Subject: New adjustable safety razor

Hello,

We sell shaving goods to men and women who have gone back to double-edge blades. They ask for one razor that suits both a daily shave and a week's growth, and that takes a new blade without coming apart over the sink. Please design an adjustable safety razor that opens and shuts by a twist of the handle. Nothing but the blade may come off in the hand.

It takes the standard blade: 43 x 22.2 x 0.1 mm, with 37 mm edges, 12 mm end tabs, a 36 x 2 mm slot and three 5 mm holes at 12.7 mm pitch. The user lowers it in flat from above, without touching the edges to anything. Opening may take four turns at most, and shutting no more than 0.2 N m with wet fingers. Hold the blade with at least 15 N at every setting.

The gap between edge and guard should run from 0.6 mm or less to 0.95 mm or more, in at least seven marked steps that click and stay put. All of them must lie within one turn, so that a mark means one thing. People will force both controls against their ends; allow for 0.3 N m.

Shut, the razor must go into the travel case we already sell, 100 x 50 x 28 mm inside. Keep it under 90 g with its blade. It lives in a wet bathroom, is rinsed daily in hot soapy water, and should last ten years with a blade change every week.

We expect to sell 200,000 a year. This is a premium product: feel and finish come before the last penny.

The maker is a press and turning shop for small metal goods, with bench assembly. An edge trimmed after forming comes out up to 0.1 mm full there, and the shop has no oven, so any heat treatment goes outside.

Regards,
Purchasing

# The design

## What the blade and the hand ask for

The blade fixes the head. It needs an opening wider than 22.2 mm and something in its 2 mm slot to keep it square. The case leaves 3.5 mm beyond each end of the blade and 28 mm across.

There are three load cases:

- **Clamping:** at least 15 N, at every gap.
- **A forced knob:** with a 2 mm lead and friction as low as 0.1, the screw takes about 1.2 N mm per newton, so 0.3 N m makes 300 / 1.2 = 250 N of thrust.
- **A forced gap control:** 0.3 N m on its end stops.

## Opening a head that stays in one piece

| Choice | Alternative | Why it loses |
|---|---|---|
| Two doors hinged beside the blade | Lift-off cap | A loose piece at the sink |
| | One lid hinged at its end | Hinge and latch must share 3.5 mm at each end, and a central rod can't draw down a lid that has to swing clear of it |
| Blade support rises, guard stands still | Ease the knob to open the gap | 0.075 mm would be 13.5 degrees of knob, and the clamp would slacken |
| | Move the guard | It also steers the doors |
| Spring in the clamp | Rigid screw | Up to 250 N on the small door pivots |
| Two-start thread, 2 mm lead | One start, 1 mm | 5.5 turns for the same 5.5 mm |

Guard, inner tube, threaded sleeve and barrel make one fixed frame. Inside it slides a spider: centre bar, rod, two cross arms and their covers. The doors hang on the cross arms.

## Doors steered by the guard

The knob draws the spider down 4.8 mm. The door legs meet fingers at the guard's corners, which rock them shut and then hold them with 0.12 mm of clearance. On the way up, outward tongues catch under the same fingers and swing the doors open. This needs no door springs in the soap. I estimate about 70 degrees and 25 mm between the doors, pivot play included.

The centre bar is 1.9 mm thick, 0.05 mm a side inside the blade's slot. Its legs run in guard slots with 0.12 mm a side. At 17.1 mm from the axis, that limits the spider's turning to 0.4 degrees. At full lift the legs still stand in both the guard and the blade.

The shut doors bend the blade to a 28 mm radius over four support bars. The bars lean 18 degrees, so their square ends lie flat under the arch.

## Clamping that ignores the setting

The spring has 0.8 mm wire, a 5.6 mm mean diameter and 5 active coils. Its rate is 70,000 x 0.8^4 / (8 x 5.6^3 x 5) = 4.1 N/mm. It is 14 mm free and 9 mm when locked at the middle setting: 5 x 4.1 = 20 N. The settings move it by 0.3 mm either way, so the clamp is 19 to 22 N.

The drive sleeve slides on the rod's flats and can't turn. Locked, its collar meets the knob; open, it meets a shoulder in the barrel. That is 5.5 mm, or 2.75 turns. The weakest ring of the sleeve, 6.5 outside and 5.1 mm inside, carries the forced 250 N at 250 / 12.8 = 20 MPa.

## Nine clicks in less than a turn

The collar screws along a 9 mm thread of 0.75 mm pitch. Eight steps of 36 degrees make 288 degrees and lift the support 0.60 mm. Across the guard's 13 degree slope, the gap runs from 0.51 through 0.80 to 1.09 mm. A 0.5 mm pitch would span 0.39 mm against the 0.35 needed, which leaves almost nothing for setting error.

A leaf spring in the neck clicks into nine grooves. A lug in the collar meets a finger on the neck at both ends.

The gap depends on many stacked pieces, so it is set once at assembly. The threaded sleeve turns on the tube until a gauge reads right. Pressing on the barrel then closes the sleeve's slit foot onto the tube.

## Brass that bends and brass that cuts

Brass presses, turns and stakes well, and takes nickel. Whatever is formed, staked or rolled is C260; what is only cut or knurled is free-cutting C360. The fits allow for about 6 microns of nickel.

| Pieces | Material | Process | What it asks of the shape |
|---|---|---|---|
| Guard plate, doors | C260, 0.8 mm | Blank, press, trim, pierce, shave | One thickness; shaving removes the full edge where doors and guard meet |
| Blade support, cross arms, centre bar | C260; 1, 0.6 and 1.9 mm | Progressive die | Open bends; tenons loose until staked |
| End covers | C260, 0.3 mm | Draw, notch, clinch | Rounded corners |
| Inner tube, support neck, centre rod | C260 | Turn, stake; neck and rod are also milled | Thin rims or cheeks for staking |
| Barrel | C260 | Turn from drawn fluted tube, knurl, roll a rib | One flute section throughout |
| Collar, knob | C360 | Turn from drawn profiled bar | Ribs or flutes run lengthwise |
| Threaded sleeve, drive sleeve, rod nut | C360 | Turn; slit, broach or slot | Thread reliefs on both sleeves |
| Clamp and detent springs | 301 stainless | Coil; stamp | Left unplated |

The blade is bought. The barrel goes out for an hour at 260 C before plating, to relieve drawing stresses that could crack brass in ammonia.

## Building from the head to the tail

1. Stake the tube to the guard, the neck to the support, the detent into the neck, and the bar to the rod.
2. Slide the support up the tube, then the sleeve with its collar. Set the gap.
3. Screw the drive sleeve into the knob. Put the barrel over the knob's neck, roll its rib, and press the barrel onto the threaded sleeve.
4. Pass the rod down from the head. Hook in the doors.
5. Stake on the cross arms, with a nest backing their eyes, and clinch the covers.
6. Fit the spring from the tail, then the nut, screwed tight with threadlocker on its thread.

## Against the brief

| Target | Verdict |
|---|---|
| Standard blade, lowered in flat | Seat sizes met; about 25 mm opening, to be tested |
| Four turns | Met: 2.75 |
| Shut with 0.2 N m | About 0.07 N m by sum with friction as high as 0.3; to be tested |
| Hold 15 N | 19 to 22 N by sum; to be tested |
| Gap 0.6 to 0.95 mm | Met by size: 0.51 to 1.09 mm; that leaves 0.09 mm for setting error at the low end, to be proved on samples |
| Seven steps in one turn | Met: nine in 288 degrees; whether the clicks stay put in use is to be tested |
| 0.3 N m on both controls | Open: the slit foot can slip at its loose limits, which must be narrowed. To be tested on every razor |
| Case 100 x 50 x 28 mm | Met: 88.4 x 44.8 x 25 mm at the widest gap |
| 90 g | Met: about 9.4 cm³ of metal x 8.5 = 80 g |
| Nothing loose but the blade | Missed: a fall onto tiles can free a door, because the cross arms and their tenons are too weak. Backing off, the rod nut would free the blade in use, so it is screwed tight and secured with a threadlocker that withstands hot soapy water; its hold is to be tested |
| Rinsing, ten years | To be tested; the 0.05 mm a side between rod and tube will dry slowly |
| 200,000 a year | Dies and bar work suit it; bench time for setting and trying each razor has still to be worked out |
| Premium cost | Not costed |

The weak spots I accept:

- If all errors add up, a door can bind in the guard, so each pair is checked.
- Pressing and rib rolling put some stress back into the relieved barrel, so sample handles must pass an ammonia vapour test, as assembled, before release.
- The gap can't be reset once the barrel is on.
- The collar carries ticks and dots, not numerals. The user counts from the blank tenth place.

One I don't accept: the cross arms' tenons bear only about 20 N at a cover's tip, by estimate, and a fall onto tiles can exceed that and free a door, and the blade with it. Before release, tenons and arms must be made stronger, to a load still to be worked out and proved by drop tests. The model below still has the weak tenons and arms.

Another is the slit foot. It should hold well over 1 N m, but with every size at its loose limit it would slip. The size limits of foot, tube and barrel seat must be narrowed until the loosest set holds 0.3 N m. Each razor still gets its 0.3 N m trial.

design.py (build123d, millimetres) builds the pieces and their assembly, and ends with product, the parts list, where each made piece names the folder of its shop programs. Its other words: bodies: what moves as one, the first standing still; joins: how the copies of a body hold; joints: a tree, each at 0 in the pose drawn; after: joints that move first; holds_by: the pair that keeps a setting, or hand, or load; lifted: off the floor for this move; stops: copies that meet at the end of a range; couples: gears, screws, belts and cables; followers: pushed along until they touch; springs: their two ends; order: each copy with the way it comes from, and how far; show: about six seconds of the product at work; pushed: stays until it is moved on; bends: pressed aside as the other moves; yearly: how many are made in a year; spec: the ratings, loads, sizes and flows of such a product; lead: screwed in along its way.

FILE: design.py
"""Adjustable twist-to-open safety razor in nickel-plated brass, shut and at setting 5.

The razor's own axes: z along the handle toward the head, from the doors' crown; x along the blade; y across it.
"""
from math import atan2, cos, degrees, pi, radians, sin, sqrt, tan

from build123d import *


# Standard double-edge blade, as it is arched in the head
BLADE_L, BLADE_W, BLADE_T = 43, 22.2, 0.1
EDGE_L, EDGE_BEVEL, TAB_W = 37, 0.4, 12
BLADE_SLOT_L, BLADE_SLOT_W, BLADE_HOLE, BLADE_HOLE_PITCH = 36, 2, 5, 12.7  # without the slot's cross cuts
BLADE_R, BLADE_Z = 28, -2.4
EDGE_ANGLE = BLADE_W / 2 / BLADE_R
EDGE_Y, EDGE_Z = BLADE_R * sin(EDGE_ANGLE), BLADE_Z - BLADE_T / 2 - BLADE_R * (1 - cos(EDGE_ANGLE))
PLAY = 0.1  # running clearance
FIT = 0.12  # clearance a side at the guard's shaved and punched guides, 0.11 once plated: for the door cams, the centre bar and the support
TRIM = 0.1  # allowance for each edge that is trimmed after pressing
GAP = 0.8  # from the blade's edge to the guard at setting 5

# Doors
DOOR_L, DOOR_Y, DOOR_R, DOOR_T, DOOR_BEND, SEAM = 41, 9.8, 15, 0.8, 0.8, TRIM
PIVOT_Y, PIVOT_Z, PIVOT_HOLE, DOOR_OPEN = 8, -9.6, 1.25, 79
# The end wall (y, z, radius): closing cam, notch, opening tongue, boss round the pivot, window for the blade's tab.
# The tongue rises outward, so that its tip meets the guard's finger first, on a long lever; it drives the door to about 70 degrees
DOOR_END = [(SEAM, 1, 0), (DOOR_Y, 1, 0), (DOOR_Y, -6, 1), (8.4, -7.2, 0.4), (8.4, -8.6, 0.4), (10.7, -8.2, 0.5),
            (11.5, -10.3, 0.6), (11.1, -11, 0.5), (6.5, -11, 1.4), (7.4, -3.1, 0.5), (3.5, -2.3, 10), (SEAM, -2.1, 0)]

# Guard plate
GUARD_L, GUARD_Y, GUARD_T, GUARD_R, GUARD_SLOPE, SKIRT_Z = 41, 12.5, 0.8, 2.2, 13, -8.5
FLOOR_Z, FLOOR_Y, CREST_Y, GUARD_BEND = -7.8, 3.9, 5.6, 0.8  # channel for the centre bar
NOTCH_X, NOTCH_Y, NOTCH_R = DOOR_L / 2 - DOOR_T - DOOR_BEND - 0.2, DOOR_Y + FIT, 0.4  # clear of the doors' inner bends
SLOT_X, SLOT_Y, SLOT_R = (1.6, 15), (7.3, 10.6), (0.4, 1.2)
KEY_Y, KEY_R = 8.8, 0.2  # under the doors each slot is shorter, and keys the support
COMB_COUNT, COMB_PITCH, COMB_W, COMB_DEPTH, COMB_ANGLE = 49, 0.75, 0.35, 0.2, 42
GUIDE_X = 14.7  # end slots that guide the centre bar

# Blade support
SUPPORT_L, SUPPORT_Y, SUPPORT_T, SUPPORT_BEND, BRIDGE_W = 28.4, 9.2, 1, 0.8, 4.8
SUPPORT_Z, BRIDGE_DEPTH, SUPPORT_LEAN = -10.6, 3, 18  # the bars lean out, so that the arched blade lies flat on their ends
SUPPORT_TOP = BLADE_Z - BLADE_R + sqrt((BLADE_R - BLADE_T) ** 2 - SUPPORT_Y ** 2)
SUPPORT_FOOT = SUPPORT_Y - (SUPPORT_TOP - SUPPORT_Z) * tan(radians(SUPPORT_LEAN))

# Spider: centre bar, cross arms and end covers
BAR_L, BAR_T, BAR_TOP, BAR_EDGE, BAR_R = 34.2, BLADE_SLOT_W - PLAY, 0.6, 0.4, 0.6  # it fills the standard blade's slot
BAR_BOTTOM, BAR_LEG_X, BAR_END_H, STAKE_Z, STAKE_D, STAKE_H = -6.3, 15.2, 2.6, -3.9, 1.6, 0.4
ARM_T, ARM_H, ARM_END_H, ARM_TAPER, ARM_BEND, END_PLAY = 0.6, 2.4, 1.8, 1, 0.5, 0.1
TIP_H, TIP_L = 0.9, 1.2
TENON_H, TENON_HEAD_W, TENON_HEAD_H, TENON_HEAD_T, STAKE_PLAY = 1.6, 2.5, 2.1, 0.3, 0.05
MORTISE = (BAR_T + STAKE_PLAY, TENON_H + STAKE_PLAY)
EYE_H, EYE_Y = MORTISE[1] + 4 * ARM_T, 1.6  # two thicknesses of web round the mortise; the eye stands through the cover's rim
EYE_FOOT = EYE_Y + (EYE_H - ARM_H) / 2
ARM_X = DOOR_L / 2 + END_PLAY + ARM_BEND
TENON_L = (ARM_T * MORTISE[0] * MORTISE[1] + TENON_HEAD_T * TENON_HEAD_W * TENON_HEAD_H) / (BAR_T * TENON_H)
BAR_NOTCH = (BAR_L + 2 * (PLAY + TRIM), BAR_T + PLAY + 2 * TRIM)
COVER_L, COVER_T, COVER_DEPTH, COVER_R, COVER_BEND = 18, 0.3, 1.8, 1.2, 0.5
COVER_NOTCH_W, COVER_NOTCH_Z = 2 * (EYE_FOOT + PLAY), -TENON_HEAD_T - COVER_T  # in both long walls, for the arm's eye
CLINCH_Y, CLINCH_L, CLINCH_H = 4.5, 2.5, 0.15
COVER_H, COVER_X = ARM_H + 2 * (PLAY + COVER_T), ARM_X + ARM_T + TENON_HEAD_T + PLAY + COVER_T

# Outside of the handle; each _Z is the level of that piece's origin
NECK_D = 10.2
COLLAR_Z, COLLAR_L, BAND_D, BAND_L, GRIP_D, GRIP_FLOOR_D = -16.8, 13.7, 12.2, 7.2, 13.8, 13
PAD_ANGLE, PAD_RIBS, RIB_DEPTH = 16, 4, 0.2
SETTINGS, CLICK = 9, 36
TICK_L, TICK_R, TICK_DEPTH, DOT_D, DOT_DEPTH = 4.2, 0.75, 0.15, 0.7, 0.2
BARREL_Z, BARREL_L, BARREL_D, RIB_AT, RIB_R, RIB_SINK = -31.2, 33.5, 11.8, 2.9, 0.9, 0.5
KNOB_Z, KNOB_L, KNOB_D, KNOB_TOP_D, KNOB_CONE, KNOB_PLAIN, KNOB_EDGE = BARREL_Z - BARREL_L, 22.8, 13.6, 11, 2.5, 7.5, 1
FLUTES, FLUTE_R, FLUTE_DEPTH, EDGE_BREAK = 18, 0.4, 0.3, 0.3
KNURL_LEAD, KNURL_DEPTH = 20, 0.15  # a rolled diamond knurl, one start of each hand for each land
BARREL_KNURL, KNOB_KNURL = (-EDGE_BREAK, RIB_AT + RIB_R - BARREL_L), (-KNOB_PLAIN, KNOB_EDGE - KNOB_L)

# Inner tube, neck, detent and gap thread
TUBE_Z, TUBE_D, TUBE_BORE, TUBE_SPIGOT, TUBE_SEAT = FLOOR_Z - GUARD_T, 6, 4.1, 5.2, 5.8
RIM_W, RIM_H, MOUTH = 0.4, 0.35, 0.15
SLIP = 0.07  # 0.046 once plated: the sleeve turns on the tube until the barrel is pressed over its slit foot
PRESS, PILOT_L = 0.01, 2  # 0.034 once plated, less than the jaws can close: the plain top of the foot only steadies the barrel
TEETH, TOOTH_H, BITE = 36, 0.4, 0.07  # below it a straight knurl: only its sharp crests are tight, and they give long before the barrel yields
NECK_SPIGOT, STOP_D, STOP_W = 7.4, 9.1, 3.6
POCKET_W, POCKET_FLOOR, LUG_W, LUG_L, LUG_H = 2.2, 3.6, 0.7, 1.5, 0.4
LEAF_Z, LEAF_SEAT, LEAF_FOOT, LEAF_L, LEAF_W, LEAF_T, LEAF_BEND, LEAF_ANGLE = -12.4, 3.9, 1.7, 7.1, 2, 0.4, 1.6, 2
LEAF_PRELOAD, NOSE_D, NOSE_H = 0.15, 0.6, 0.4  # the nose presses with 2.6 N in a groove and 7 N between two
TRACK_D, TRACK_L, COLLAR_RELIEF_D, COLLAR_THREAD_AT = 9.4, 3.2, 10.2, 4.7
GAP_THREAD, GAP_PITCH, GAP_BORE = 9, 0.75, 8.25
SLEEVE_Z, SLEEVE_L, SLEEVE_STEP, SLEEVE_SEAT, SLEEVE_RELIEF_D, SLEEVE_RELIEF_L = -21, 18.7, -11.2, 9.5, 7.8, 1.3
SLEEVE_BORE_L, SLEEVE_LIP_D, SLIT_W, SLIT_L = 17, 4.3, 0.5, 11.5

# Rod and drive
ROD_Z, ROD_D, ROD_FLATS, ROD_THREAD, ROD_PITCH, ROD_THREAD_L = -2, 4, 2.8, 2.5, 0.45, 5
ROD_RELIEF_D, ROD_RELIEF_L = 1.8, 1.3
STROKE, LOCK = 4.8, 0.7  # rise of the spider; further squeeze of the spring once the doors are down at setting 5
DRIVE_THREAD, DRIVE_PITCH, DRIVE_STARTS, DRIVE_MINOR = 8, 1, 2, 6.9
DRIVE_FLANK, DRIVE_TIP = 30, 0.22
BARREL_BORE, SOCKET_D, RIB_H, RIB_W = 8.5, 9.9, 0.35, 1.2
KNOB_NECK_L, KNOB_THREAD_L, KNOB_BORE = 5.2, 7, 10.5  # the thread is whole pitches long, and ends above the spring even with the doors open
DRIVE_L, DRIVE_COLLAR_D, DRIVE_COLLAR_L, DRIVE_RELIEF_D, DRIVE_RELIEF_L, DRIVE_SLOT_L, DRIVE_BORE = 15, 9.4, 1.5, 6.5, 3.15, 3, 5.1
SPRING_D, SPRING_WIRE, SPRING_COILS, SPRING_L, SPRING_FREE = 6.4, 0.8, 5, 9, 14
NUT_D, NUT_L, NUT_SLOT_W, NUT_SLOT_DEPTH, NUT_MOUTH_D, NUT_MOUTH_L = 10, 5, 1.5, 1, 2.6, 0.7
NUT_BOSS_D, NUT_BOSS_L = 4.6, 1  # centres the spring, and is screwed tight against the rod's shoulder
DRIVE_Z = KNOB_Z + KNOB_NECK_L + DRIVE_COLLAR_L
NUT_Z = DRIVE_Z - DRIVE_L - SPRING_L
SOCKET_L = KNOB_NECK_L + DRIVE_COLLAR_L + LOCK + STROKE
LEAD = DRIVE_PITCH * DRIVE_STARTS
TWIST, DIAL = (LOCK + STROKE) / LEAD * 360, (SETTINGS - 1) / 2 * CLICK
MARKS = [90 + DIAL - k * CLICK for k in range(SETTINGS)]  # settings 1 to 9; the detent is at 90 degrees

XY0 = (Align.CENTER, Align.CENTER)
UP, DOWN = (*XY0, Align.MIN), (*XY0, Align.MAX)


def polar(r, angle):
    return r * cos(radians(angle)), r * sin(radians(angle))


def rounded(corners):
    """A face from corners (u, v, radius)."""
    with BuildSketch() as face:
        Polygon(*[c[:2] for c in corners], align=None)
        for u, v, r in corners:
            if r:
                fillet(face.vertices().sort_by_distance((u, v, 0))[0], r)
    return face.sketch


def mirrored(half):
    """Corners (u, v, radius) of a symmetric outline, from its right half."""
    return half + [(-u, v, r) for u, v, r in reversed(half)]


def strip(line, t):
    """The section of a bent sheet: corners (u, v, inside radius) of its left face, and its thickness."""
    points = [Vector(u, v) for u, v, _ in line]
    normals = [(b - a).normalized().cross(Vector(0, 0, 1)) for a, b in zip(points, points[1:])]
    left, right = [], []
    for p, (u, v, r), m, n in zip(points, line, normals[:1] + normals, normals + normals[-1:]):
        q, outside = p + (m + n) * t / (1 + m.dot(n)), m.cross(n).Z < 0
        left.append((u, v, r and r + t * outside))
        right.append((q.X, q.Y, r and r + t * (not outside)))
    return rounded(left + right[::-1])


def stake_hole(spigot):
    """An octagon; staking swages the round spigot into its corners, so that the joint carries torque."""
    return [polar((spigot + STAKE_PLAY) / 2 / cos(pi / 8), 45 * (k + 0.5)) for k in range(8)]


def slope_z(y):
    """Level of the guard's sloping top."""
    return EDGE_Z - GAP / cos(radians(GUARD_SLOPE)) - (y - EDGE_Y) * tan(radians(GUARD_SLOPE))


def guard_line(bottom=SKIRT_Z):
    half = [(FLOOR_Y, FLOOR_Z, GUARD_BEND), (CREST_Y, slope_z(CREST_Y), GUARD_BEND),
            (GUARD_Y, slope_z(GUARD_Y), GUARD_R - GUARD_T), (GUARD_Y, bottom, 0)]
    return [(-y, z, r) for y, z, r in reversed(half)] + half


def guard_slots():
    """Four slots for the support's bars."""
    (x0, x1), (y0, y1), (r0, r1), key = SLOT_X, SLOT_Y, SLOT_R, SUPPORT_L / 2 + FIT
    slot = [(x0, y0, r0), (key, y0, KEY_R), (key, KEY_Y, KEY_R), (x1, KEY_Y, KEY_R), (x1, y1, r1), (x0, y1, r1)]
    return [[(i * x, j * y, r) for x, y, r in slot][::i * j] for i in (1, -1) for j in (1, -1)]


def guard_notches():
    """At each end: room for the door legs between two fingers, and the centre bar's guide."""
    guide = BAR_T / 2 + FIT
    half = [(GUARD_L / 2 + 2 * TRIM, NOTCH_Y, 0), (NOTCH_X, NOTCH_Y, NOTCH_R), (NOTCH_X, guide, NOTCH_R), (GUIDE_X, guide, NOTCH_R)]
    notch = half + [(x, -y, r) for x, y, r in reversed(half)]
    return [[(end * x, end * y, r) for x, y, r in notch] for end in (1, -1)]


def guard_comb():
    """The fine grooves that are coined across both guard bars."""
    centre_z = slope_z(GUARD_Y) - GUARD_R * tan(radians(45 - GUARD_SLOPE / 2))
    y, z = polar(GUARD_R - COMB_DEPTH, COMB_ANGLE)
    root = Plane((0, GUARD_Y - GUARD_R + y, centre_z + z), x_dir=(1, 0, 0), z_dir=(0, -z, y))
    with BuildPart() as comb:
        with BuildSketch(root):
            with GridLocations(COMB_PITCH, 0, COMB_COUNT, 1):
                Polygon((0, 0), (COMB_W * 0.75, COMB_DEPTH * 1.5), (-COMB_W * 0.75, COMB_DEPTH * 1.5), align=None)
        extrude(amount=GUARD_R / 2, both=True)
        mirror(about=Plane.XZ)
    return comb.part


def make_guard_plate():
    with BuildPart() as guard:
        with BuildSketch(Plane.YZ):
            add(strip(guard_line(), GUARD_T))
        extrude(amount=GUARD_L / 2, both=True)
        with BuildSketch():
            Polygon(*stake_hole(TUBE_SPIGOT), align=None)
            add([rounded(cut) for cut in guard_slots() + guard_notches()])
        extrude(amount=2 * SKIRT_Z, mode=Mode.SUBTRACT)
        add(guard_comb(), mode=Mode.SUBTRACT)
    return guard.part


def door_section(r, length, bend):
    """Half the section of a drum with rounded rims, about the axis of the door's arch."""
    return rounded(mirrored([(length / 2, 0, 0), (length / 2, r, bend)]))


def blade_seat():
    """The land under the door's edge is coined to the blade's arch."""
    with BuildPart() as seat:
        with Locations((0, 0, BLADE_Z - BLADE_R)):
            Cylinder(BLADE_R, DOOR_L - 2 * DOOR_T - 2 * DOOR_BEND, rotation=(0, 90, 0))
    return seat.part


def make_door():
    with BuildPart() as door:
        with BuildSketch(Plane.XY.offset(-DOOR_R)):
            add(door_section(DOOR_R, DOOR_L, DOOR_BEND + DOOR_T))
            add(door_section(DOOR_R - DOOR_T, DOOR_L - 2 * DOOR_T, DOOR_BEND), mode=Mode.SUBTRACT)
        revolve(axis=Axis((0, 0, -DOOR_R), (1, 0, 0)), revolution_arc=90)
        with BuildSketch(Plane.YZ):
            add(rounded(DOOR_END))
            with Locations((PIVOT_Y, PIVOT_Z)):
                Circle(PIVOT_HOLE / 2, mode=Mode.SUBTRACT)
        extrude(amount=DOOR_L, both=True, mode=Mode.INTERSECT)
        Box(*BAR_NOTCH, DOOR_R, mode=Mode.SUBTRACT)
        add(blade_seat(), mode=Mode.SUBTRACT)
    return door.part


def make_blade():
    """Bought; it lies on the support's four bars."""
    def arch(r, along):
        return r * sin(along / BLADE_R), r * cos(along / BLADE_R) - BLADE_R
    land = BLADE_W / 2 - EDGE_BEVEL
    with BuildPart() as blade:
        with BuildSketch(Plane.YZ):
            with BuildLine():
                for r in (BLADE_R, BLADE_R - BLADE_T):
                    ThreePointArc(arch(r, -land), arch(r, 0), arch(r, land))
                for side in (1, -1):
                    Polyline(arch(BLADE_R, side * land), arch(BLADE_R - BLADE_T / 2, side * BLADE_W / 2), arch(BLADE_R - BLADE_T, side * land))
            make_face()
        extrude(amount=BLADE_L / 2, both=True)
        with BuildSketch():
            Rectangle(EDGE_L, BLADE_W)
            RectangleRounded(BLADE_L, TAB_W, 1)
            SlotOverall(BLADE_SLOT_L, BLADE_SLOT_W, mode=Mode.SUBTRACT)
            with GridLocations(BLADE_HOLE_PITCH, 0, 3, 1):
                Circle(BLADE_HOLE / 2, mode=Mode.SUBTRACT)
        extrude(amount=BLADE_W, both=True, mode=Mode.INTERSECT)
    return blade.part


def make_blade_support():
    top, (out, down) = SUPPORT_TOP - SUPPORT_Z, polar(1, -SUPPORT_LEAN)
    with BuildPart() as support:
        with BuildSketch(Plane.YZ):
            add(strip(mirrored([(SUPPORT_Y, top, 0), (SUPPORT_FOOT, 0, SUPPORT_BEND)]), SUPPORT_T))
        extrude(amount=SUPPORT_L / 2, both=True)
        with BuildSketch(*[Plane((0, side * SUPPORT_Y, top), (1, 0, 0), (0, side * out, down)) for side in (1, -1)]):
            RectangleRounded(BRIDGE_W, 2 * BRIDGE_DEPTH, SUPPORT_T / 2)
        extrude(amount=2 * SUPPORT_T, both=True, mode=Mode.SUBTRACT)
        with BuildSketch():
            Polygon(*stake_hole(NECK_SPIGOT), align=None)
        extrude(amount=SUPPORT_T, mode=Mode.SUBTRACT)
    return support.part


def bar_outline(tenon_l):
    """At full lift the legs are still in the guard's guide slots, and in both ends of the blade's slot."""
    top, bottom, tip, foot = PIVOT_Z + BAR_END_H / 2, PIVOT_Z - BAR_END_H / 2, ARM_X + tenon_l, TUBE_Z - STROKE
    return mirrored([(BAR_LEG_X, BAR_BOTTOM, BAR_R), (BAR_LEG_X, foot, BAR_R), (BAR_L / 2, foot, BAR_R), (BAR_L / 2, bottom, BAR_R),
                     (ARM_X, bottom, 0), (ARM_X, PIVOT_Z - TENON_H / 2, 0), (tip, PIVOT_Z - TENON_H / 2, 0), (tip, PIVOT_Z + TENON_H / 2, 0),
                     (ARM_X, PIVOT_Z + TENON_H / 2, 0), (ARM_X, top, 0), (BAR_L / 2, top, BAR_R), (BAR_L / 2, BAR_TOP, BAR_R)])


def make_centre_bar(staked=True):
    with BuildPart() as bar:
        with BuildSketch(Plane.XZ):
            add(rounded(bar_outline(ARM_T if staked else TENON_L)))
            with Locations((0, STAKE_Z)):
                Circle(STAKE_D / 2, mode=Mode.SUBTRACT)
        extrude(amount=BAR_T / 2, both=True)
        with BuildSketch(Plane.YZ):
            add(rounded(mirrored([(BAR_T / 2, 2 * PIVOT_Z, 0), (BAR_T / 2, BAR_TOP, BAR_EDGE)])))
        extrude(amount=DOOR_L, both=True, mode=Mode.INTERSECT)
        if staked:  # each tenon swells into its mortise, and is headed
            ends = [Plane((end * ARM_X, 0, PIVOT_Z), x_dir=(0, 1, 0), z_dir=(end, 0, 0)) for end in (1, -1)]
            with Locations(*ends):
                Box(*MORTISE, ARM_T, align=UP)
                with Locations((0, 0, ARM_T)):
                    Box(TENON_HEAD_W, TENON_HEAD_H, TENON_HEAD_T, align=UP)
    return bar.part


def make_cross_arm():
    """Its inturned tips are the doors' pivots."""
    y, tip = PIVOT_Y - ARM_T / 2, -ARM_BEND - TIP_L
    with BuildPart() as arm:
        with BuildSketch():
            add(strip([(tip, -y, 0), (0, -y, ARM_BEND), (0, y, ARM_BEND), (tip, y, 0)], ARM_T))
        extrude(amount=EYE_H / 2, both=True)
        with BuildSketch(Plane.YZ):
            knee = y - ARM_BEND
            edge = [(EYE_Y, EYE_H), (EYE_FOOT, ARM_H), (knee - ARM_TAPER, ARM_H), (knee, ARM_END_H), (GUARD_Y, ARM_END_H)]
            add(rounded(mirrored([(u, side * h / 2, 0) for side in (-1, 1) for u, h in edge[::-side]])))
            Rectangle(*MORTISE, mode=Mode.SUBTRACT)
        extrude(amount=ARM_H, both=True, mode=Mode.INTERSECT)
        with Locations(*[(-ARM_BEND, 0, side * (TIP_H + ARM_H) / 2) for side in (1, -1)]):
            Box(ARM_H, COVER_L, ARM_H, align=(Align.MAX, *XY0), mode=Mode.SUBTRACT)
    return arm.part


def cover_form(inset, depth=COVER_DEPTH):
    """The cover's outside, or with an inset of one thickness its inside; it is open toward -z."""
    with BuildPart() as form:
        with BuildSketch(Plane.XY.offset(-inset)):
            RectangleRounded(COVER_L - 2 * inset, COVER_H - 2 * inset, COVER_R - inset)
        extrude(amount=inset - depth)
        fillet(form.edges().group_by(Axis.Z)[-1], COVER_BEND + COVER_T - inset)
    return form.part


def make_end_cover(clinched=True):
    behind = ARM_X - COVER_X
    with BuildPart() as cover:
        add(cover_form(0))
        add(cover_form(COVER_T), mode=Mode.SUBTRACT)
        with BuildSketch(Plane.XZ):
            with Locations((0, COVER_NOTCH_Z)):
                RectangleRounded(COVER_NOTCH_W, COVER_DEPTH, COVER_T / 2, align=(Align.CENTER, Align.MAX))
        extrude(amount=COVER_H, both=True, mode=Mode.SUBTRACT)
        if clinched:  # the walls are pinched onto the arm's edges, and turned in behind it
            for z, sink in ((-COVER_BEND - COVER_T, PLAY), (behind, PLAY + CLINCH_H)):
                for across, mode in ((COVER_H - 2 * COVER_T, Mode.ADD), (COVER_H, Mode.SUBTRACT)):
                    with Locations((0, 0, z)), GridLocations(2 * CLINCH_Y, across - sink, 2, 2):
                        Box(CLINCH_L, sink, COVER_DEPTH + z, align=DOWN, mode=mode)
    return cover.part


def rim(spigot, bore, sheet, spun):
    """Profile (r, z) of a spigot through a sheet: spun over, or as turned with the same volume."""
    r, b, out = spigot / 2, bore / 2, spigot / 2 + RIM_W
    if spun:
        return [(b, sheet + RIM_H), (out, sheet + RIM_H), (out, sheet), (r, sheet), (r, 0)]
    corners = 2 * (spigot + STAKE_PLAY) ** 2 * tan(pi / 8) / pi - r ** 2
    top = sheet + (RIM_H * (out ** 2 - b ** 2) + sheet * corners) / (r ** 2 - b ** 2)
    return [(b, top), (r, top), (r, 0)]

def swaged(spigot, bore, sheet):
    """The spigot as it fills its octagonal hole."""
    with BuildPart() as key:
        with BuildSketch():
            Polygon(*stake_hole(spigot), align=None)
            Circle(bore / 2, mode=Mode.SUBTRACT)
        extrude(amount=sheet)
    return key.part


SEAT_R, SEAT_TOP, SEAT_END = (TUBE_SEAT - SLIP) / 2, SLEEVE_Z - TUBE_Z + EDGE_BREAK, SLEEVE_Z - TUBE_Z - SLEEVE_BORE_L

TUBE_FOOT = [(TUBE_D / 2, SEAT_TOP), (SEAT_R, SEAT_TOP - EDGE_BREAK), (SEAT_R, SEAT_END + EDGE_BREAK), (SEAT_R - EDGE_BREAK, SEAT_END)]


def make_inner_tube(spun=True):
    with BuildPart() as tube:
        with BuildSketch(Plane.XZ):
            Polygon(*rim(TUBE_SPIGOT, TUBE_BORE, GUARD_T, spun), (TUBE_D / 2, 0), *TUBE_FOOT, (TUBE_BORE / 2, SEAT_END), align=None)
        revolve(axis=Axis.Z)
        if spun:
            add(swaged(TUBE_SPIGOT, TUBE_BORE, GUARD_T))
    return tube.part


NECK_L, NECK_BORE = SUPPORT_Z - COLLAR_Z + TRACK_L, TUBE_D + PLAY
NECK_OUTSIDE = [(NECK_D / 2, 0), (NECK_D / 2, TRACK_L - NECK_L), (STOP_D / 2, TRACK_L - NECK_L),
                (STOP_D / 2, EDGE_BREAK - NECK_L), (STOP_D / 2 - EDGE_BREAK, -NECK_L)]


def make_support_neck(staked=True):
    """Its tail is cut back to one finger, the collar's stop; the detent lies in a keyway along it."""
    with BuildPart() as neck:
        with BuildSketch(Plane.XZ):
            Polygon(*rim(NECK_SPIGOT, NECK_BORE, SUPPORT_T, staked), *NECK_OUTSIDE, (NECK_BORE / 2, -NECK_L), align=None)
        revolve(axis=Axis.Z)
        with BuildSketch(Plane.XY.offset(-NECK_L)):
            Circle(NECK_D / 2)
            Rectangle(STOP_W, NECK_D, align=(Align.CENTER, Align.MIN), mode=Mode.SUBTRACT)
        extrude(amount=TRACK_L, mode=Mode.SUBTRACT)
        with Locations((0, LEAF_SEAT, 0)):
            Box(POCKET_W, NECK_D, NECK_L, align=(Align.CENTER, Align.MIN, Align.MAX), mode=Mode.SUBTRACT)
        with BuildSketch(Plane.XZ.offset(-POCKET_FLOOR)):
            with Locations((0, LEAF_Z - SUPPORT_Z - NECK_L)):
                SlotOverall(2 * NECK_L, POCKET_W, rotation=90)
        extrude(amount=-NECK_D, mode=Mode.SUBTRACT)
        if staked:  # a lug is staked from each wall of the keyway down onto the detent's foot
            add(swaged(NECK_SPIGOT, NECK_BORE, SUPPORT_T))
            for across, y, h, mode in ((POCKET_W - LUG_W, 0, LUG_H, Mode.ADD), (POCKET_W + LUG_W, LUG_H / 2, 2 * LUG_H, Mode.SUBTRACT)):
                with Locations((0, LEAF_SEAT + LEAF_T + y + h / 2, LEAF_Z - SUPPORT_Z + LEAF_FOOT / 2)), GridLocations(across, 0, 2, 1):
                    Box(LUG_W, h, LUG_L, mode=mode)
    return neck.part


def make_detent_spring():
    """A cantilever: its foot lies toward +x, and its nose clicks in the collar's grooves."""
    tip = -LEAF_L - LEAF_W / 2
    with BuildPart() as leaf:
        with BuildSketch(Plane.XZ):
            add(strip([(*polar(LEAF_FOOT, LEAF_ANGLE), 0), (0, 0, LEAF_BEND), (tip, 0, 0)], LEAF_T))
        extrude(amount=LEAF_W, both=True)
        with BuildSketch():
            SlotOverall(-2 * tip, LEAF_W)
        extrude(amount=LEAF_W, both=True, mode=Mode.INTERSECT)
        for z, mode in ((LEAF_T, Mode.ADD), (0, Mode.SUBTRACT)):
            with Locations((-LEAF_L, 0, z)):
                Cone(NOSE_D / 2 + NOSE_H, NOSE_D / 2, NOSE_H, align=UP, mode=mode)
    return leaf.part


def grip_section():
    """The collar's drawn bar: ten ribbed pads that stand between the marks."""
    ribs = [polar(GRIP_D / 2 - RIB_DEPTH * (k % 2), PAD_ANGLE * (k / (2 * PAD_RIBS - 2) - 0.5)) for k in range(2 * PAD_RIBS - 1)]
    with BuildSketch() as grip:
        Circle(GRIP_FLOOR_D / 2)
        with PolarLocations(0, 360 // CLICK, MARKS[0] + CLICK / 2):
            Polygon(polar(BAND_D / 2, -0.75 * PAD_ANGLE), *ribs, polar(BAND_D / 2, 0.75 * PAD_ANGLE), align=None)
    return grip.sketch


def fluted_section(d):
    """The drawn bar of barrel and knob."""
    with BuildSketch() as bar:
        Circle(d / 2)
        with PolarLocations(d / 2 - FLUTE_DEPTH + FLUTE_R, FLUTES):
            Circle(FLUTE_R, mode=Mode.SUBTRACT)
    return bar.sketch


def knurl(d, top, bottom):
    """The crossed vee grooves on the lands of a fluted bar."""
    pitch, slant, h = KNURL_LEAD / FLUTES, degrees(atan2(KNURL_LEAD, pi * d)), 2 * KNURL_DEPTH
    with BuildPart() as cross:
        with BuildSketch(*[Plane.XZ.rotated((hand * slant, 0, 0)) for hand in (1, -1)]):
            Polygon((0, 0), (h, -h), (h, h), align=None)
        extrude(amount=pitch, both=True)
        Box(2 * h, pi * d / FLUTES - FLUTE_R / 2, pitch - 0.02, mode=Mode.INTERSECT)
    return [Rot(0, 0, (k + 0.5) * 360 / FLUTES) * Pos(d / 2 - KNURL_DEPTH, 0, top - (row + 0.5) * pitch) * cross.part
            for k in range(FLUTES) for row in range(int((top - bottom) / pitch))]


def track_section():
    """The collar's upper bore: a groove for the detent's nose at each setting, and a lug that meets the neck's stop at 1 and 9."""
    root = LEAF_SEAT + LEAF_L * sin(radians(LEAF_ANGLE)) + LEAF_T
    apex, floor = root + NOSE_H + NOSE_D / 2, root + NOSE_H + PLAY / 2
    heel = Vector(0, -(STOP_W + PLAY) / 2 / sin(radians(CLICK)))
    with BuildSketch() as track:
        Circle(TRACK_D / 2)
        with PolarLocations(0, SETTINGS, MARKS[-1], SETTINGS * CLICK):
            Polygon((root, root - apex), (floor, floor - apex), (floor, apex - floor), (root, apex - root), align=None)
        Polygon(heel, heel + polar(TRACK_D, MARKS[0]), heel + polar(TRACK_D, MARKS[-1]), align=None, mode=Mode.SUBTRACT)
        Circle(GAP_BORE / 2)
    return track.sketch


def make_adjusting_collar():
    """Its mouth is countersunk, and leads the detent in."""
    band, grip, mouth, e = BAND_D / 2, GRIP_D / 2, TRACK_D / 2 + MOUTH, EDGE_BREAK
    with BuildPart() as collar:
        with BuildSketch():
            add(grip_section())
        extrude(amount=-COLLAR_L)
        with BuildSketch(Plane.XZ):
            Polygon((mouth, 0), (band - e, 0), (band, -e), (band, -BAND_L), (grip - e, -BAND_L), (grip + e, -BAND_L - 2 * e),
                    (grip + e, 2 * e - COLLAR_L), (grip - e, -COLLAR_L), (GAP_THREAD / 2, -COLLAR_L), (GAP_THREAD / 2, -COLLAR_THREAD_AT),
                    (COLLAR_RELIEF_D / 2, -COLLAR_THREAD_AT), (COLLAR_RELIEF_D / 2, -TRACK_L), (GAP_BORE / 2, -TRACK_L),
                    (GAP_BORE / 2, GAP_BORE / 2 - mouth), align=None)
        revolve(axis=Axis.Z, mode=Mode.INTERSECT)
        with BuildSketch():
            add(track_section())
        extrude(amount=-TRACK_L, mode=Mode.SUBTRACT)
        with Locations(*[polar(band - TICK_DEPTH + TICK_R, a) for a in MARKS[::2]]):
            Cylinder(TICK_R, TICK_L, align=DOWN, mode=Mode.SUBTRACT)
        with Locations(*[Plane((*polar(band, a), -BAND_L / 2), z_dir=(*polar(-1, a), 0)) for a in MARKS[1::2]]):
            Cone(DOT_D / 2, 0, DOT_DEPTH, align=UP, mode=Mode.SUBTRACT)
    return collar.part


def counterbore(d, depth, bore):
    """Profile of a counterbore with a chamfered mouth, from the face inward."""
    return [(d / 2 + MOUTH, 0), (d / 2, -MOUTH), (d / 2, -depth), (bore / 2, -depth)]


PILOT_R, FOOT_R, PILOT_END = (SLEEVE_SEAT + PRESS) / 2, (SLEEVE_SEAT + BITE) / 2, SLEEVE_STEP - PILOT_L
SLEEVE_HEAD = [(GAP_THREAD / 2 - 2 * EDGE_BREAK, 0), (GAP_THREAD / 2, -2 * EDGE_BREAK), (GAP_THREAD / 2, SLEEVE_STEP)]
SLEEVE_FOOT = [(PILOT_R, SLEEVE_STEP), (PILOT_R, PILOT_END), (FOOT_R, PILOT_END), (FOOT_R, 2 * EDGE_BREAK - SLEEVE_L), (FOOT_R - EDGE_BREAK, -SLEEVE_L)]
SLEEVE_BORE = counterbore(TUBE_SEAT, SLEEVE_BORE_L, SLEEVE_LIP_D)


def make_threaded_sleeve():
    """A collet: the tube stands on its inner lip, and the barrel closes the two jaws of its knurled foot on the tube."""
    with BuildPart() as sleeve:
        with BuildSketch(Plane.XZ):
            Polygon(*SLEEVE_HEAD, *SLEEVE_FOOT, (SLEEVE_LIP_D / 2, -SLEEVE_L), *SLEEVE_BORE[::-1], align=None)
            with Locations((SLEEVE_RELIEF_D / 2, SLEEVE_STEP)):
                Rectangle(GAP_THREAD, SLEEVE_RELIEF_L, align=Align.MIN, mode=Mode.SUBTRACT)
        revolve(axis=Axis.Z)
        with BuildSketch(Plane.XY.offset(PILOT_END)):
            Circle(SLEEVE_SEAT)
            Polygon(*[polar(FOOT_R - TOOTH_H * (k % 2), 180 * k / TEETH) for k in range(2 * TEETH)], align=None, mode=Mode.SUBTRACT)
        extrude(amount=-SLEEVE_L, mode=Mode.SUBTRACT)
        with Locations((0, 0, -SLEEVE_L)):
            Box(2 * SLEEVE_SEAT, SLIT_W, SLIT_L, align=UP, mode=Mode.SUBTRACT)
    return sleeve.part


BARREL_SEAT = counterbore(SLEEVE_SEAT, BARREL_Z - SLEEVE_Z + SLEEVE_L, BARREL_BORE)
BARREL_SOCKET = counterbore(SOCKET_D, SOCKET_L, BARREL_BORE)


def make_barrel(rolled=True):
    out, e = BARREL_D / 2, EDGE_BREAK
    with BuildPart() as barrel:
        with BuildSketch():
            add(fluted_section(BARREL_D))
        extrude(amount=-BARREL_L)
        with BuildSketch(Plane.XZ):
            Polygon(*BARREL_SEAT[::-1], (out - e, 0), (out + e, -2 * e), (out + e, 2 * e - BARREL_L), (out - e, -BARREL_L),
                    *[(r, -BARREL_L - z) for r, z in BARREL_SOCKET], align=None)
            if rolled:  # the groove outside throws up the rib that holds the knob
                with Locations((out - RIB_SINK + RIB_R, RIB_AT - BARREL_L)):
                    Circle(RIB_R, mode=Mode.SUBTRACT)
                with Locations((SOCKET_D / 2, RIB_AT - BARREL_L)):
                    Rectangle(2 * RIB_H, RIB_W)
        revolve(axis=Axis.Z, mode=Mode.INTERSECT)
        add(knurl(BARREL_D, *BARREL_KNURL), mode=Mode.SUBTRACT)
    return barrel.part


def drive_grooves(root, crest, z, length):
    """Turns of the two-start thread's groove, from level z upward."""
    narrow = DRIVE_TIP / 2
    wide = narrow + abs(crest - root) * tan(radians(DRIVE_FLANK))
    with BuildPart() as turn:
        with BuildLine():
            Helix(LEAD, LEAD, root)
        with BuildSketch(Plane.XZ):
            Polygon((root, -narrow), (root, narrow), (crest, wide), (crest, -wide), align=None)
        sweep(is_frenet=True)
    return [Pos(0, 0, z + k * DRIVE_PITCH) * turn.part for k in range(-DRIVE_STARTS - 1, int(length / DRIVE_PITCH) + 1)]


KNOB_NECK_D, KNOB_FLOOR = SOCKET_D - PLAY, KNOB_NECK_L - KNOB_THREAD_L
KNOB_HEAD = [(KNOB_NECK_D / 2 - EDGE_BREAK, KNOB_NECK_L), (KNOB_NECK_D / 2, KNOB_NECK_L - EDGE_BREAK), (KNOB_NECK_D / 2, 0),
             (KNOB_TOP_D / 2, 0), (KNOB_D / 2 + PLAY, -KNOB_CONE)]


def make_twist_knob():
    out = KNOB_D / 2 + PLAY
    with BuildPart() as knob:
        with BuildSketch(Plane.XY.offset(-KNOB_L)):
            add(fluted_section(KNOB_D))
        extrude(amount=KNOB_L + KNOB_NECK_L)
        with BuildSketch(Plane.XZ):
            Polygon((DRIVE_MINOR / 2, KNOB_NECK_L), *KNOB_HEAD, (out, -KNOB_L), (KNOB_BORE / 2, -KNOB_L),
                    (KNOB_BORE / 2, KNOB_FLOOR), (DRIVE_MINOR / 2, KNOB_FLOOR), align=None)
            fillet(vertices().sort_by_distance((out, -KNOB_L, 0))[0], KNOB_EDGE)
            with Locations((KNOB_NECK_D / 2, RIB_AT)):
                Rectangle(2 * RIB_H, RIB_W + PLAY, mode=Mode.SUBTRACT)
        revolve(axis=Axis.Z, mode=Mode.INTERSECT)
        for groove in drive_grooves(DRIVE_THREAD / 2, (DRIVE_MINOR - PLAY) / 2, KNOB_FLOOR, KNOB_THREAD_L):
            add(groove, mode=Mode.SUBTRACT)
        add(knurl(KNOB_D, *KNOB_KNURL), mode=Mode.SUBTRACT)
    return knob.part


DRIVE_SLOT, DRIVE_CREST, DRIVE_ROOT = (ROD_D + PLAY, ROD_FLATS + PLAY), DRIVE_THREAD - PLAY, DRIVE_MINOR - PLAY
DRIVE_OUTSIDE = [(DRIVE_COLLAR_D / 2, 0), (DRIVE_COLLAR_D / 2, -DRIVE_COLLAR_L), (DRIVE_CREST / 2, -DRIVE_COLLAR_L),
                 (DRIVE_CREST / 2, 2 * EDGE_BREAK - DRIVE_L), (DRIVE_CREST / 2 - 2 * EDGE_BREAK, -DRIVE_L)]


def make_drive_sleeve():
    with BuildPart() as drive:
        with BuildSketch(Plane.XZ):
            Polygon((0, 0), *DRIVE_OUTSIDE, (DRIVE_BORE / 2, -DRIVE_L), (DRIVE_BORE / 2, -DRIVE_SLOT_L), (0, -DRIVE_SLOT_L), align=None)
            with Locations((DRIVE_RELIEF_D / 2, -DRIVE_COLLAR_L)):
                Rectangle(DRIVE_THREAD, DRIVE_RELIEF_L, align=(Align.MIN, Align.MAX), mode=Mode.SUBTRACT)
        revolve(axis=Axis.Z)
        for groove in drive_grooves(DRIVE_ROOT / 2, DRIVE_THREAD / 2, -DRIVE_L, DRIVE_L - DRIVE_COLLAR_L - DRIVE_RELIEF_L):
            add(groove, mode=Mode.SUBTRACT)
        Box(*DRIVE_SLOT, DRIVE_L, align=DOWN, mode=Mode.SUBTRACT)
    return drive.part


ROD_FLATS_AT, ROD_SHOULDER = DRIVE_Z + LOCK - ROD_Z, NUT_Z + NUT_BOSS_L - ROD_Z


def make_centre_rod(staked=True):
    """Of one diameter where it passes the blade's centre hole."""
    flats, shoulder = ROD_FLATS_AT, ROD_SHOULDER
    with BuildPart() as rod:
        Cylinder(ROD_D / 2, -shoulder, align=DOWN)
        chamfer(rod.edges().sort_by(Axis.Z)[-1], EDGE_BREAK)
        with Locations((0, 0, shoulder)):
            Cylinder(ROD_RELIEF_D / 2, ROD_RELIEF_L, align=DOWN)
        with Locations((0, 0, shoulder - ROD_RELIEF_L)):
            Cylinder(ROD_THREAD / 2, ROD_THREAD_L - ROD_RELIEF_L, align=DOWN)
        with Locations((0, 0, flats)), GridLocations(0, ROD_FLATS + ROD_D, 1, 2):
            Box(ROD_D, ROD_D, flats - shoulder, align=DOWN, mode=Mode.SUBTRACT)
        Box(2 * ROD_D, BAR_T if staked else BAR_T + STAKE_PLAY, ROD_Z - BAR_BOTTOM, align=DOWN, mode=Mode.SUBTRACT)
        if staked:  # both cheeks are punched into the bar's hole
            for across, mode in ((BAR_T, Mode.ADD), (ROD_D - PLAY, Mode.SUBTRACT)):
                with Locations(*[Plane((0, side * (across / 2 - STAKE_H), STAKE_Z - ROD_Z), z_dir=(0, side, 0)) for side in (1, -1)]):
                    Cylinder(STAKE_D / 2, 2 * STAKE_H, align=UP, mode=mode)
    return rod.part


def make_rod_nut():
    with BuildPart() as nut:
        Cylinder(NUT_D / 2, NUT_L, align=DOWN)
        chamfer(nut.edges().filter_by(GeomType.CIRCLE), EDGE_BREAK)
        Cylinder(NUT_BOSS_D / 2, NUT_BOSS_L, align=UP)
        with Locations((0, 0, NUT_BOSS_L)):
            CounterBoreHole(ROD_THREAD / 2, NUT_MOUTH_D / 2, NUT_MOUTH_L)
        with Locations((0, 0, -NUT_L)):
            Box(NUT_D, NUT_SLOT_W, NUT_SLOT_DEPTH, align=UP, mode=Mode.SUBTRACT)
    return nut.part


def make_clamp_spring():
    with BuildPart() as spring:
        Cylinder(SPRING_D / 2, SPRING_L, align=UP)
        Hole(SPRING_D / 2 - SPRING_WIRE)
    return spring.part


LEAN = atan2(GUARD_Y - KNOB_D / 2, SKIRT_Z - (KNOB_Z - KNOB_L + KNOB_EDGE))
POSE = Pos(0, 0, GUARD_Y * cos(LEAN) - SKIRT_Z * sin(LEAN)) * Rot(0, degrees(LEAN), 0) * Plane((0, 0, 0), (0, 1, 0), (-1, 0, 0)).location
SIDES = (POSE, POSE * Rot(0, 0, 180))


def at(x, y, z):
    return list((POSE * Pos(x, y, z)).position)


def way(x, y, z):
    return list(Vector(at(x, y, z)) - POSE.position)


if __name__ == "__main__":
    door, arm, cover = make_door(), make_cross_arm(), make_end_cover()
    assembly = Compound(children=[
        POSE * make_guard_plate(),  # Guard plate-1
        POSE * Pos(0, 0, TUBE_Z) * make_inner_tube(),  # Inner tube-1
        POSE * Pos(0, 0, SUPPORT_Z) * make_blade_support(),  # Blade support-1
        POSE * Pos(0, 0, SUPPORT_Z) * make_support_neck(),  # Support neck-1
        POSE * Pos(0, LEAF_SEAT, LEAF_Z) * Rot(LEAF_ANGLE, 0, 0) * Plane.ZX.location * make_detent_spring(),  # Detent spring-1
        POSE * Pos(0, 0, COLLAR_Z) * make_adjusting_collar(),  # Adjusting collar-1
        POSE * Pos(0, 0, SLEEVE_Z) * make_threaded_sleeve(),  # Threaded sleeve-1
        POSE * Pos(0, 0, BARREL_Z) * make_barrel(),  # Barrel-1
        POSE * Pos(0, 0, KNOB_Z) * make_twist_knob(),  # Twist knob-1
        POSE * Pos(0, 0, DRIVE_Z) * make_drive_sleeve(),  # Drive sleeve-1
        POSE * Pos(0, 0, ROD_Z) * make_centre_rod(),  # Centre rod-1
        POSE * make_centre_bar(),  # Centre bar-1
        POSE * Pos(0, 0, BLADE_Z) * make_blade(),  # Blade-1
        *[side * door for side in SIDES],  # Door
        *[side * Pos(ARM_X, 0, PIVOT_Z) * arm for side in SIDES],  # Cross arm
        *[side * Plane.YZ.location * Pos(0, PIVOT_Z, COVER_X) * cover for side in SIDES],  # End cover
        POSE * Pos(0, 0, NUT_Z) * make_clamp_spring(),  # Clamp spring-1
        POSE * Pos(0, 0, NUT_Z) * make_rod_nut(),  # Rod nut-1
    ])


def made(name, material, **more):
    return {name: {"folder": name.lower().replace(" ", "_"), "material": material, "finish": "nickel", **more}}


def thread(male, d, pitch, start, end):
    return [{"male": male, "d": d, "pitch": pitch, "from": [0, 0, start], "to": [0, 0, end]}]


def put(copy, x, y, z, travel):
    return {"put": [copy], "from": way(x, y, z), "travel": travel}


def hook_in(door, side, finger=(10.2, -5.3), angle=68, path=((1.9, 0.1), (0.4, 2.8), (0, 14))):
    """A door comes in tilted, hooks its tongues under the guard's corner fingers and is rolled shut about them."""
    return {"put": [door], "turn": {"at": at(0, side * finger[0], finger[1]), "axis": way(-side, 0, 0), "angle": angle},
            "path": [way(0, side * y, z) for y, z in path]}


STRIP, BAR, SPRING = "brass C260", "brass C360", "stainless spring steel 301"
HEADWARD = way(0, 0, 1)
product = {
    "name": "Adjustable twist-to-open safety razor",
    "yearly": 200000,
    "pieces": {
        **made("Guard plate", STRIP), **made("Door", STRIP), **made("Blade support", STRIP), **made("Cross arm", STRIP),
        **made("Centre bar", STRIP, set=True), **made("End cover", STRIP, set=True),
        **made("Inner tube", STRIP, set=True), **made("Support neck", STRIP, set=True), **made("Barrel", STRIP, set=True),
        **made("Centre rod", STRIP, set=True, threads=thread(True, ROD_THREAD, ROD_PITCH, ROD_SHOULDER - ROD_RELIEF_L, ROD_SHOULDER - ROD_THREAD_L)),
        **made("Rod nut", BAR, threads=thread(False, ROD_THREAD, ROD_PITCH, NUT_BOSS_L - NUT_MOUTH_L, -NUT_L)),
        **made("Adjusting collar", BAR, threads=thread(False, GAP_THREAD, GAP_PITCH, -COLLAR_THREAD_AT, -COLLAR_L)),
        **made("Threaded sleeve", BAR, threads=thread(True, GAP_THREAD, GAP_PITCH, 0, SLEEVE_STEP + SLEEVE_RELIEF_L)),
        **made("Twist knob", BAR), **made("Drive sleeve", BAR),
        **made("Detent spring", SPRING, finish="stainless steel", flexible=True),
        **made("Clamp spring", SPRING, finish="stainless steel"),
        "Blade": {"bought": "double-edge razor blade 43 x 22.2 x 0.1", "material": "stainless steel 420", "finish": "stainless steel", "grams": 0.6},
    },

    "bodies": {
        "frame": ["Guard plate-1", "Inner tube-1", "Threaded sleeve-1", "Barrel-1"],
        "knob": ["Twist knob-1"],
        "drive": ["Drive sleeve-1"],
        "spider": ["Centre rod-1", "Centre bar-1", "Cross arm-1", "Cross arm-2", "End cover-1", "End cover-2", "Rod nut-1", "Clamp spring-1"],
        "lower door": ["Door-1"],
        "upper door": ["Door-2"],
        "collar": ["Adjusting collar-1"],
        "support": ["Blade support-1", "Support neck-1", "Detent spring-1", "Blade-1"],  # the blade is loose, and flat, once the doors lift
    },

    "joins": [
        ["Inner tube-1", "Guard plate-1", "stake"],
        ["Threaded sleeve-1", "Barrel-1", "press"], ["Inner tube-1", "Threaded sleeve-1", "clamp"],  # a collet, closed by the barrel
        ["Support neck-1", "Blade support-1", "stake"], ["Centre rod-1", "Centre bar-1", "stake"],
        ["Support neck-1", "Detent spring-1", "crimp"],  # a lug from each wall of the keyway is staked over the foot
        *[["Centre bar-1", f"Cross arm-{k}", "stake"] for k in (1, 2)], *[[f"End cover-{k}", f"Cross arm-{k}", "crimp"] for k in (1, 2)],
    ],
    "joints": [
        # The spring's 20 N loads the self-locking thread, which holds the knob
        {"name": "twist", "type": "hinge", "on": "frame", "moves": "knob", "at": at(0, 0, KNOB_Z), "axis": HEADWARD, "range": [-TWIST, 0],
         "holds_by": ["Twist knob-1", "Drive sleeve-1"], "lifted": True},
        {"name": "feed", "type": "slide", "on": "frame", "moves": "drive", "at": at(0, 0, DRIVE_Z), "axis": HEADWARD, "range": [0, LOCK + STROKE]},
        {"name": "lift", "type": "slide", "on": "frame", "moves": "spider", "at": at(0, 0, TUBE_Z), "axis": HEADWARD, "range": [0, STROKE]},
        *[{"name": f"{name} swing", "type": "hinge", "on": "spider", "moves": f"{name} door", "at": at(0, side * PIVOT_Y, PIVOT_Z),
           "axis": way(-side, 0, 0), "range": [0, DOOR_OPEN]} for name, side in (("lower", 1), ("upper", -1))],
        {"name": "dial", "type": "screw", "on": "frame", "moves": "collar", "at": at(0, 0, SLEEVE_Z), "axis": HEADWARD, "pitch": GAP_PITCH,
         "range": [-DIAL, DIAL], "after": {"twist": -360}, "holds_by": ["Detent spring-1", "Adjusting collar-1"]},
        {"name": "gap", "type": "slide", "on": "frame", "moves": "support", "at": at(0, 0, COLLAR_Z), "axis": HEADWARD,
         "range": [-DIAL / 360 * GAP_PITCH, DIAL / 360 * GAP_PITCH]},
    ],
    "stops": [
        {"joint": "twist", "at": 0, "between": ["Drive sleeve-1", "Twist knob-1"]},
        {"joint": "twist", "at": -TWIST, "between": ["Drive sleeve-1", "Barrel-1"]},
        *[{"joint": "dial", "at": end, "between": ["Adjusting collar-1", "Support neck-1"]} for end in (-DIAL, DIAL)],
    ],
    "couples": [{"follows": "feed", "drive": "twist", "ratio": -LEAD / 360, "starts": DRIVE_STARTS, "between": ["Drive sleeve-1", "Twist knob-1"]}],
    "followers": [  # the guard's corner fingers swing the doors both ways and keep them shut; the doors press the support onto the collar
        {"joint": "lift", "between": ["Centre rod-1", "Drive sleeve-1"], "toward": -1},
        {"joint": "lower swing", "between": ["Door-1", "Guard plate-1"], "pushed": True},
        {"joint": "upper swing", "between": ["Door-2", "Guard plate-1"], "pushed": True},
        {"joint": "gap", "between": ["Support neck-1", "Adjusting collar-1"], "toward": -1},
    ],
    "bends": [["Detent spring-1", "Adjusting collar-1"]],
    "springs": [{"copy": "Clamp spring-1", "from": ["spider", at(0, 0, NUT_Z)], "to": ["drive", at(0, 0, NUT_Z + SPRING_L)]}],
    "order": [
        {"put": ["Guard plate-1"]},
        put("Inner tube-1", 0, 0, -1, 10),
        {"group": "support", "steps": [{"put": ["Blade support-1"]}, put("Support neck-1", 0, 0, -1, 5), put("Detent spring-1", 0, 1, 0, 10)]},
        put("@support", 0, 0, -1, 35),
        {"group": "adjuster", "steps": [{"put": ["Threaded sleeve-1"]}, put("Adjusting collar-1", 0, 0, 1, 10)]},
        # Calibration: the sleeve slips on to the tube's end, and the detent holds the collar at 5. The sleeve alone is turned, by its foot,
        # until a gauge finds the support's bars at their height over the guard; pressing the barrel on then locks it
        put("@adjuster", 0, 0, -1, 25),
        {"group": "handle", "steps": [{"put": ["Twist knob-1"]}, {**put("Drive sleeve-1", 0, 0, 1, 15), "lead": LEAD, "at": at(0, 0, DRIVE_Z)}, put("Barrel-1", 0, 0, 1, 10)]},
        put("@handle", 0, 0, -1, 12),
        {"group": "spider", "steps": [{"put": ["Centre bar-1"]}, put("Centre rod-1", 0, 0, -1, 10)]},
        put("@spider", 0, 0, 1, 90),
        put("Blade-1", 0, 0, 1, 10),
        hook_in("Door-1", 1), hook_in("Door-2", -1),
        put("Cross arm-1", 1, 0, 0, 6), put("Cross arm-2", -1, 0, 0, 6),  # staked against an anvil between the bar's legs, in a nest round the eye
        put("End cover-1", 1, 0, 0, 6), put("End cover-2", -1, 0, 0, 6),
        put("Clamp spring-1", 0, 0, -1, 20), put("Rod nut-1", 0, 0, -1, 12),
    ],
    "show": [
        {"move": {"twist": -TWIST}, "seconds": 3, "steady": True}, {"move": {"dial": DIAL}, "seconds": 0.6},
        {"move": {"dial": 0}, "seconds": 0.6}, {"move": {"twist": 0}, "seconds": 3, "steady": True},
    ],
    "spec": {"size": [88, 45, 25], "grams": 80, "loads": [{"joint": joint, "newton_metres": 0.3} for joint in ("twist", "dial")],
             "work": [{"drive": "twist", "by": "finger", "out": "lift", "travel": STROKE, "newtons": 20},
                      {"drive": "dial", "by": "finger", "out": "gap", "travel": 0.6}]},
}
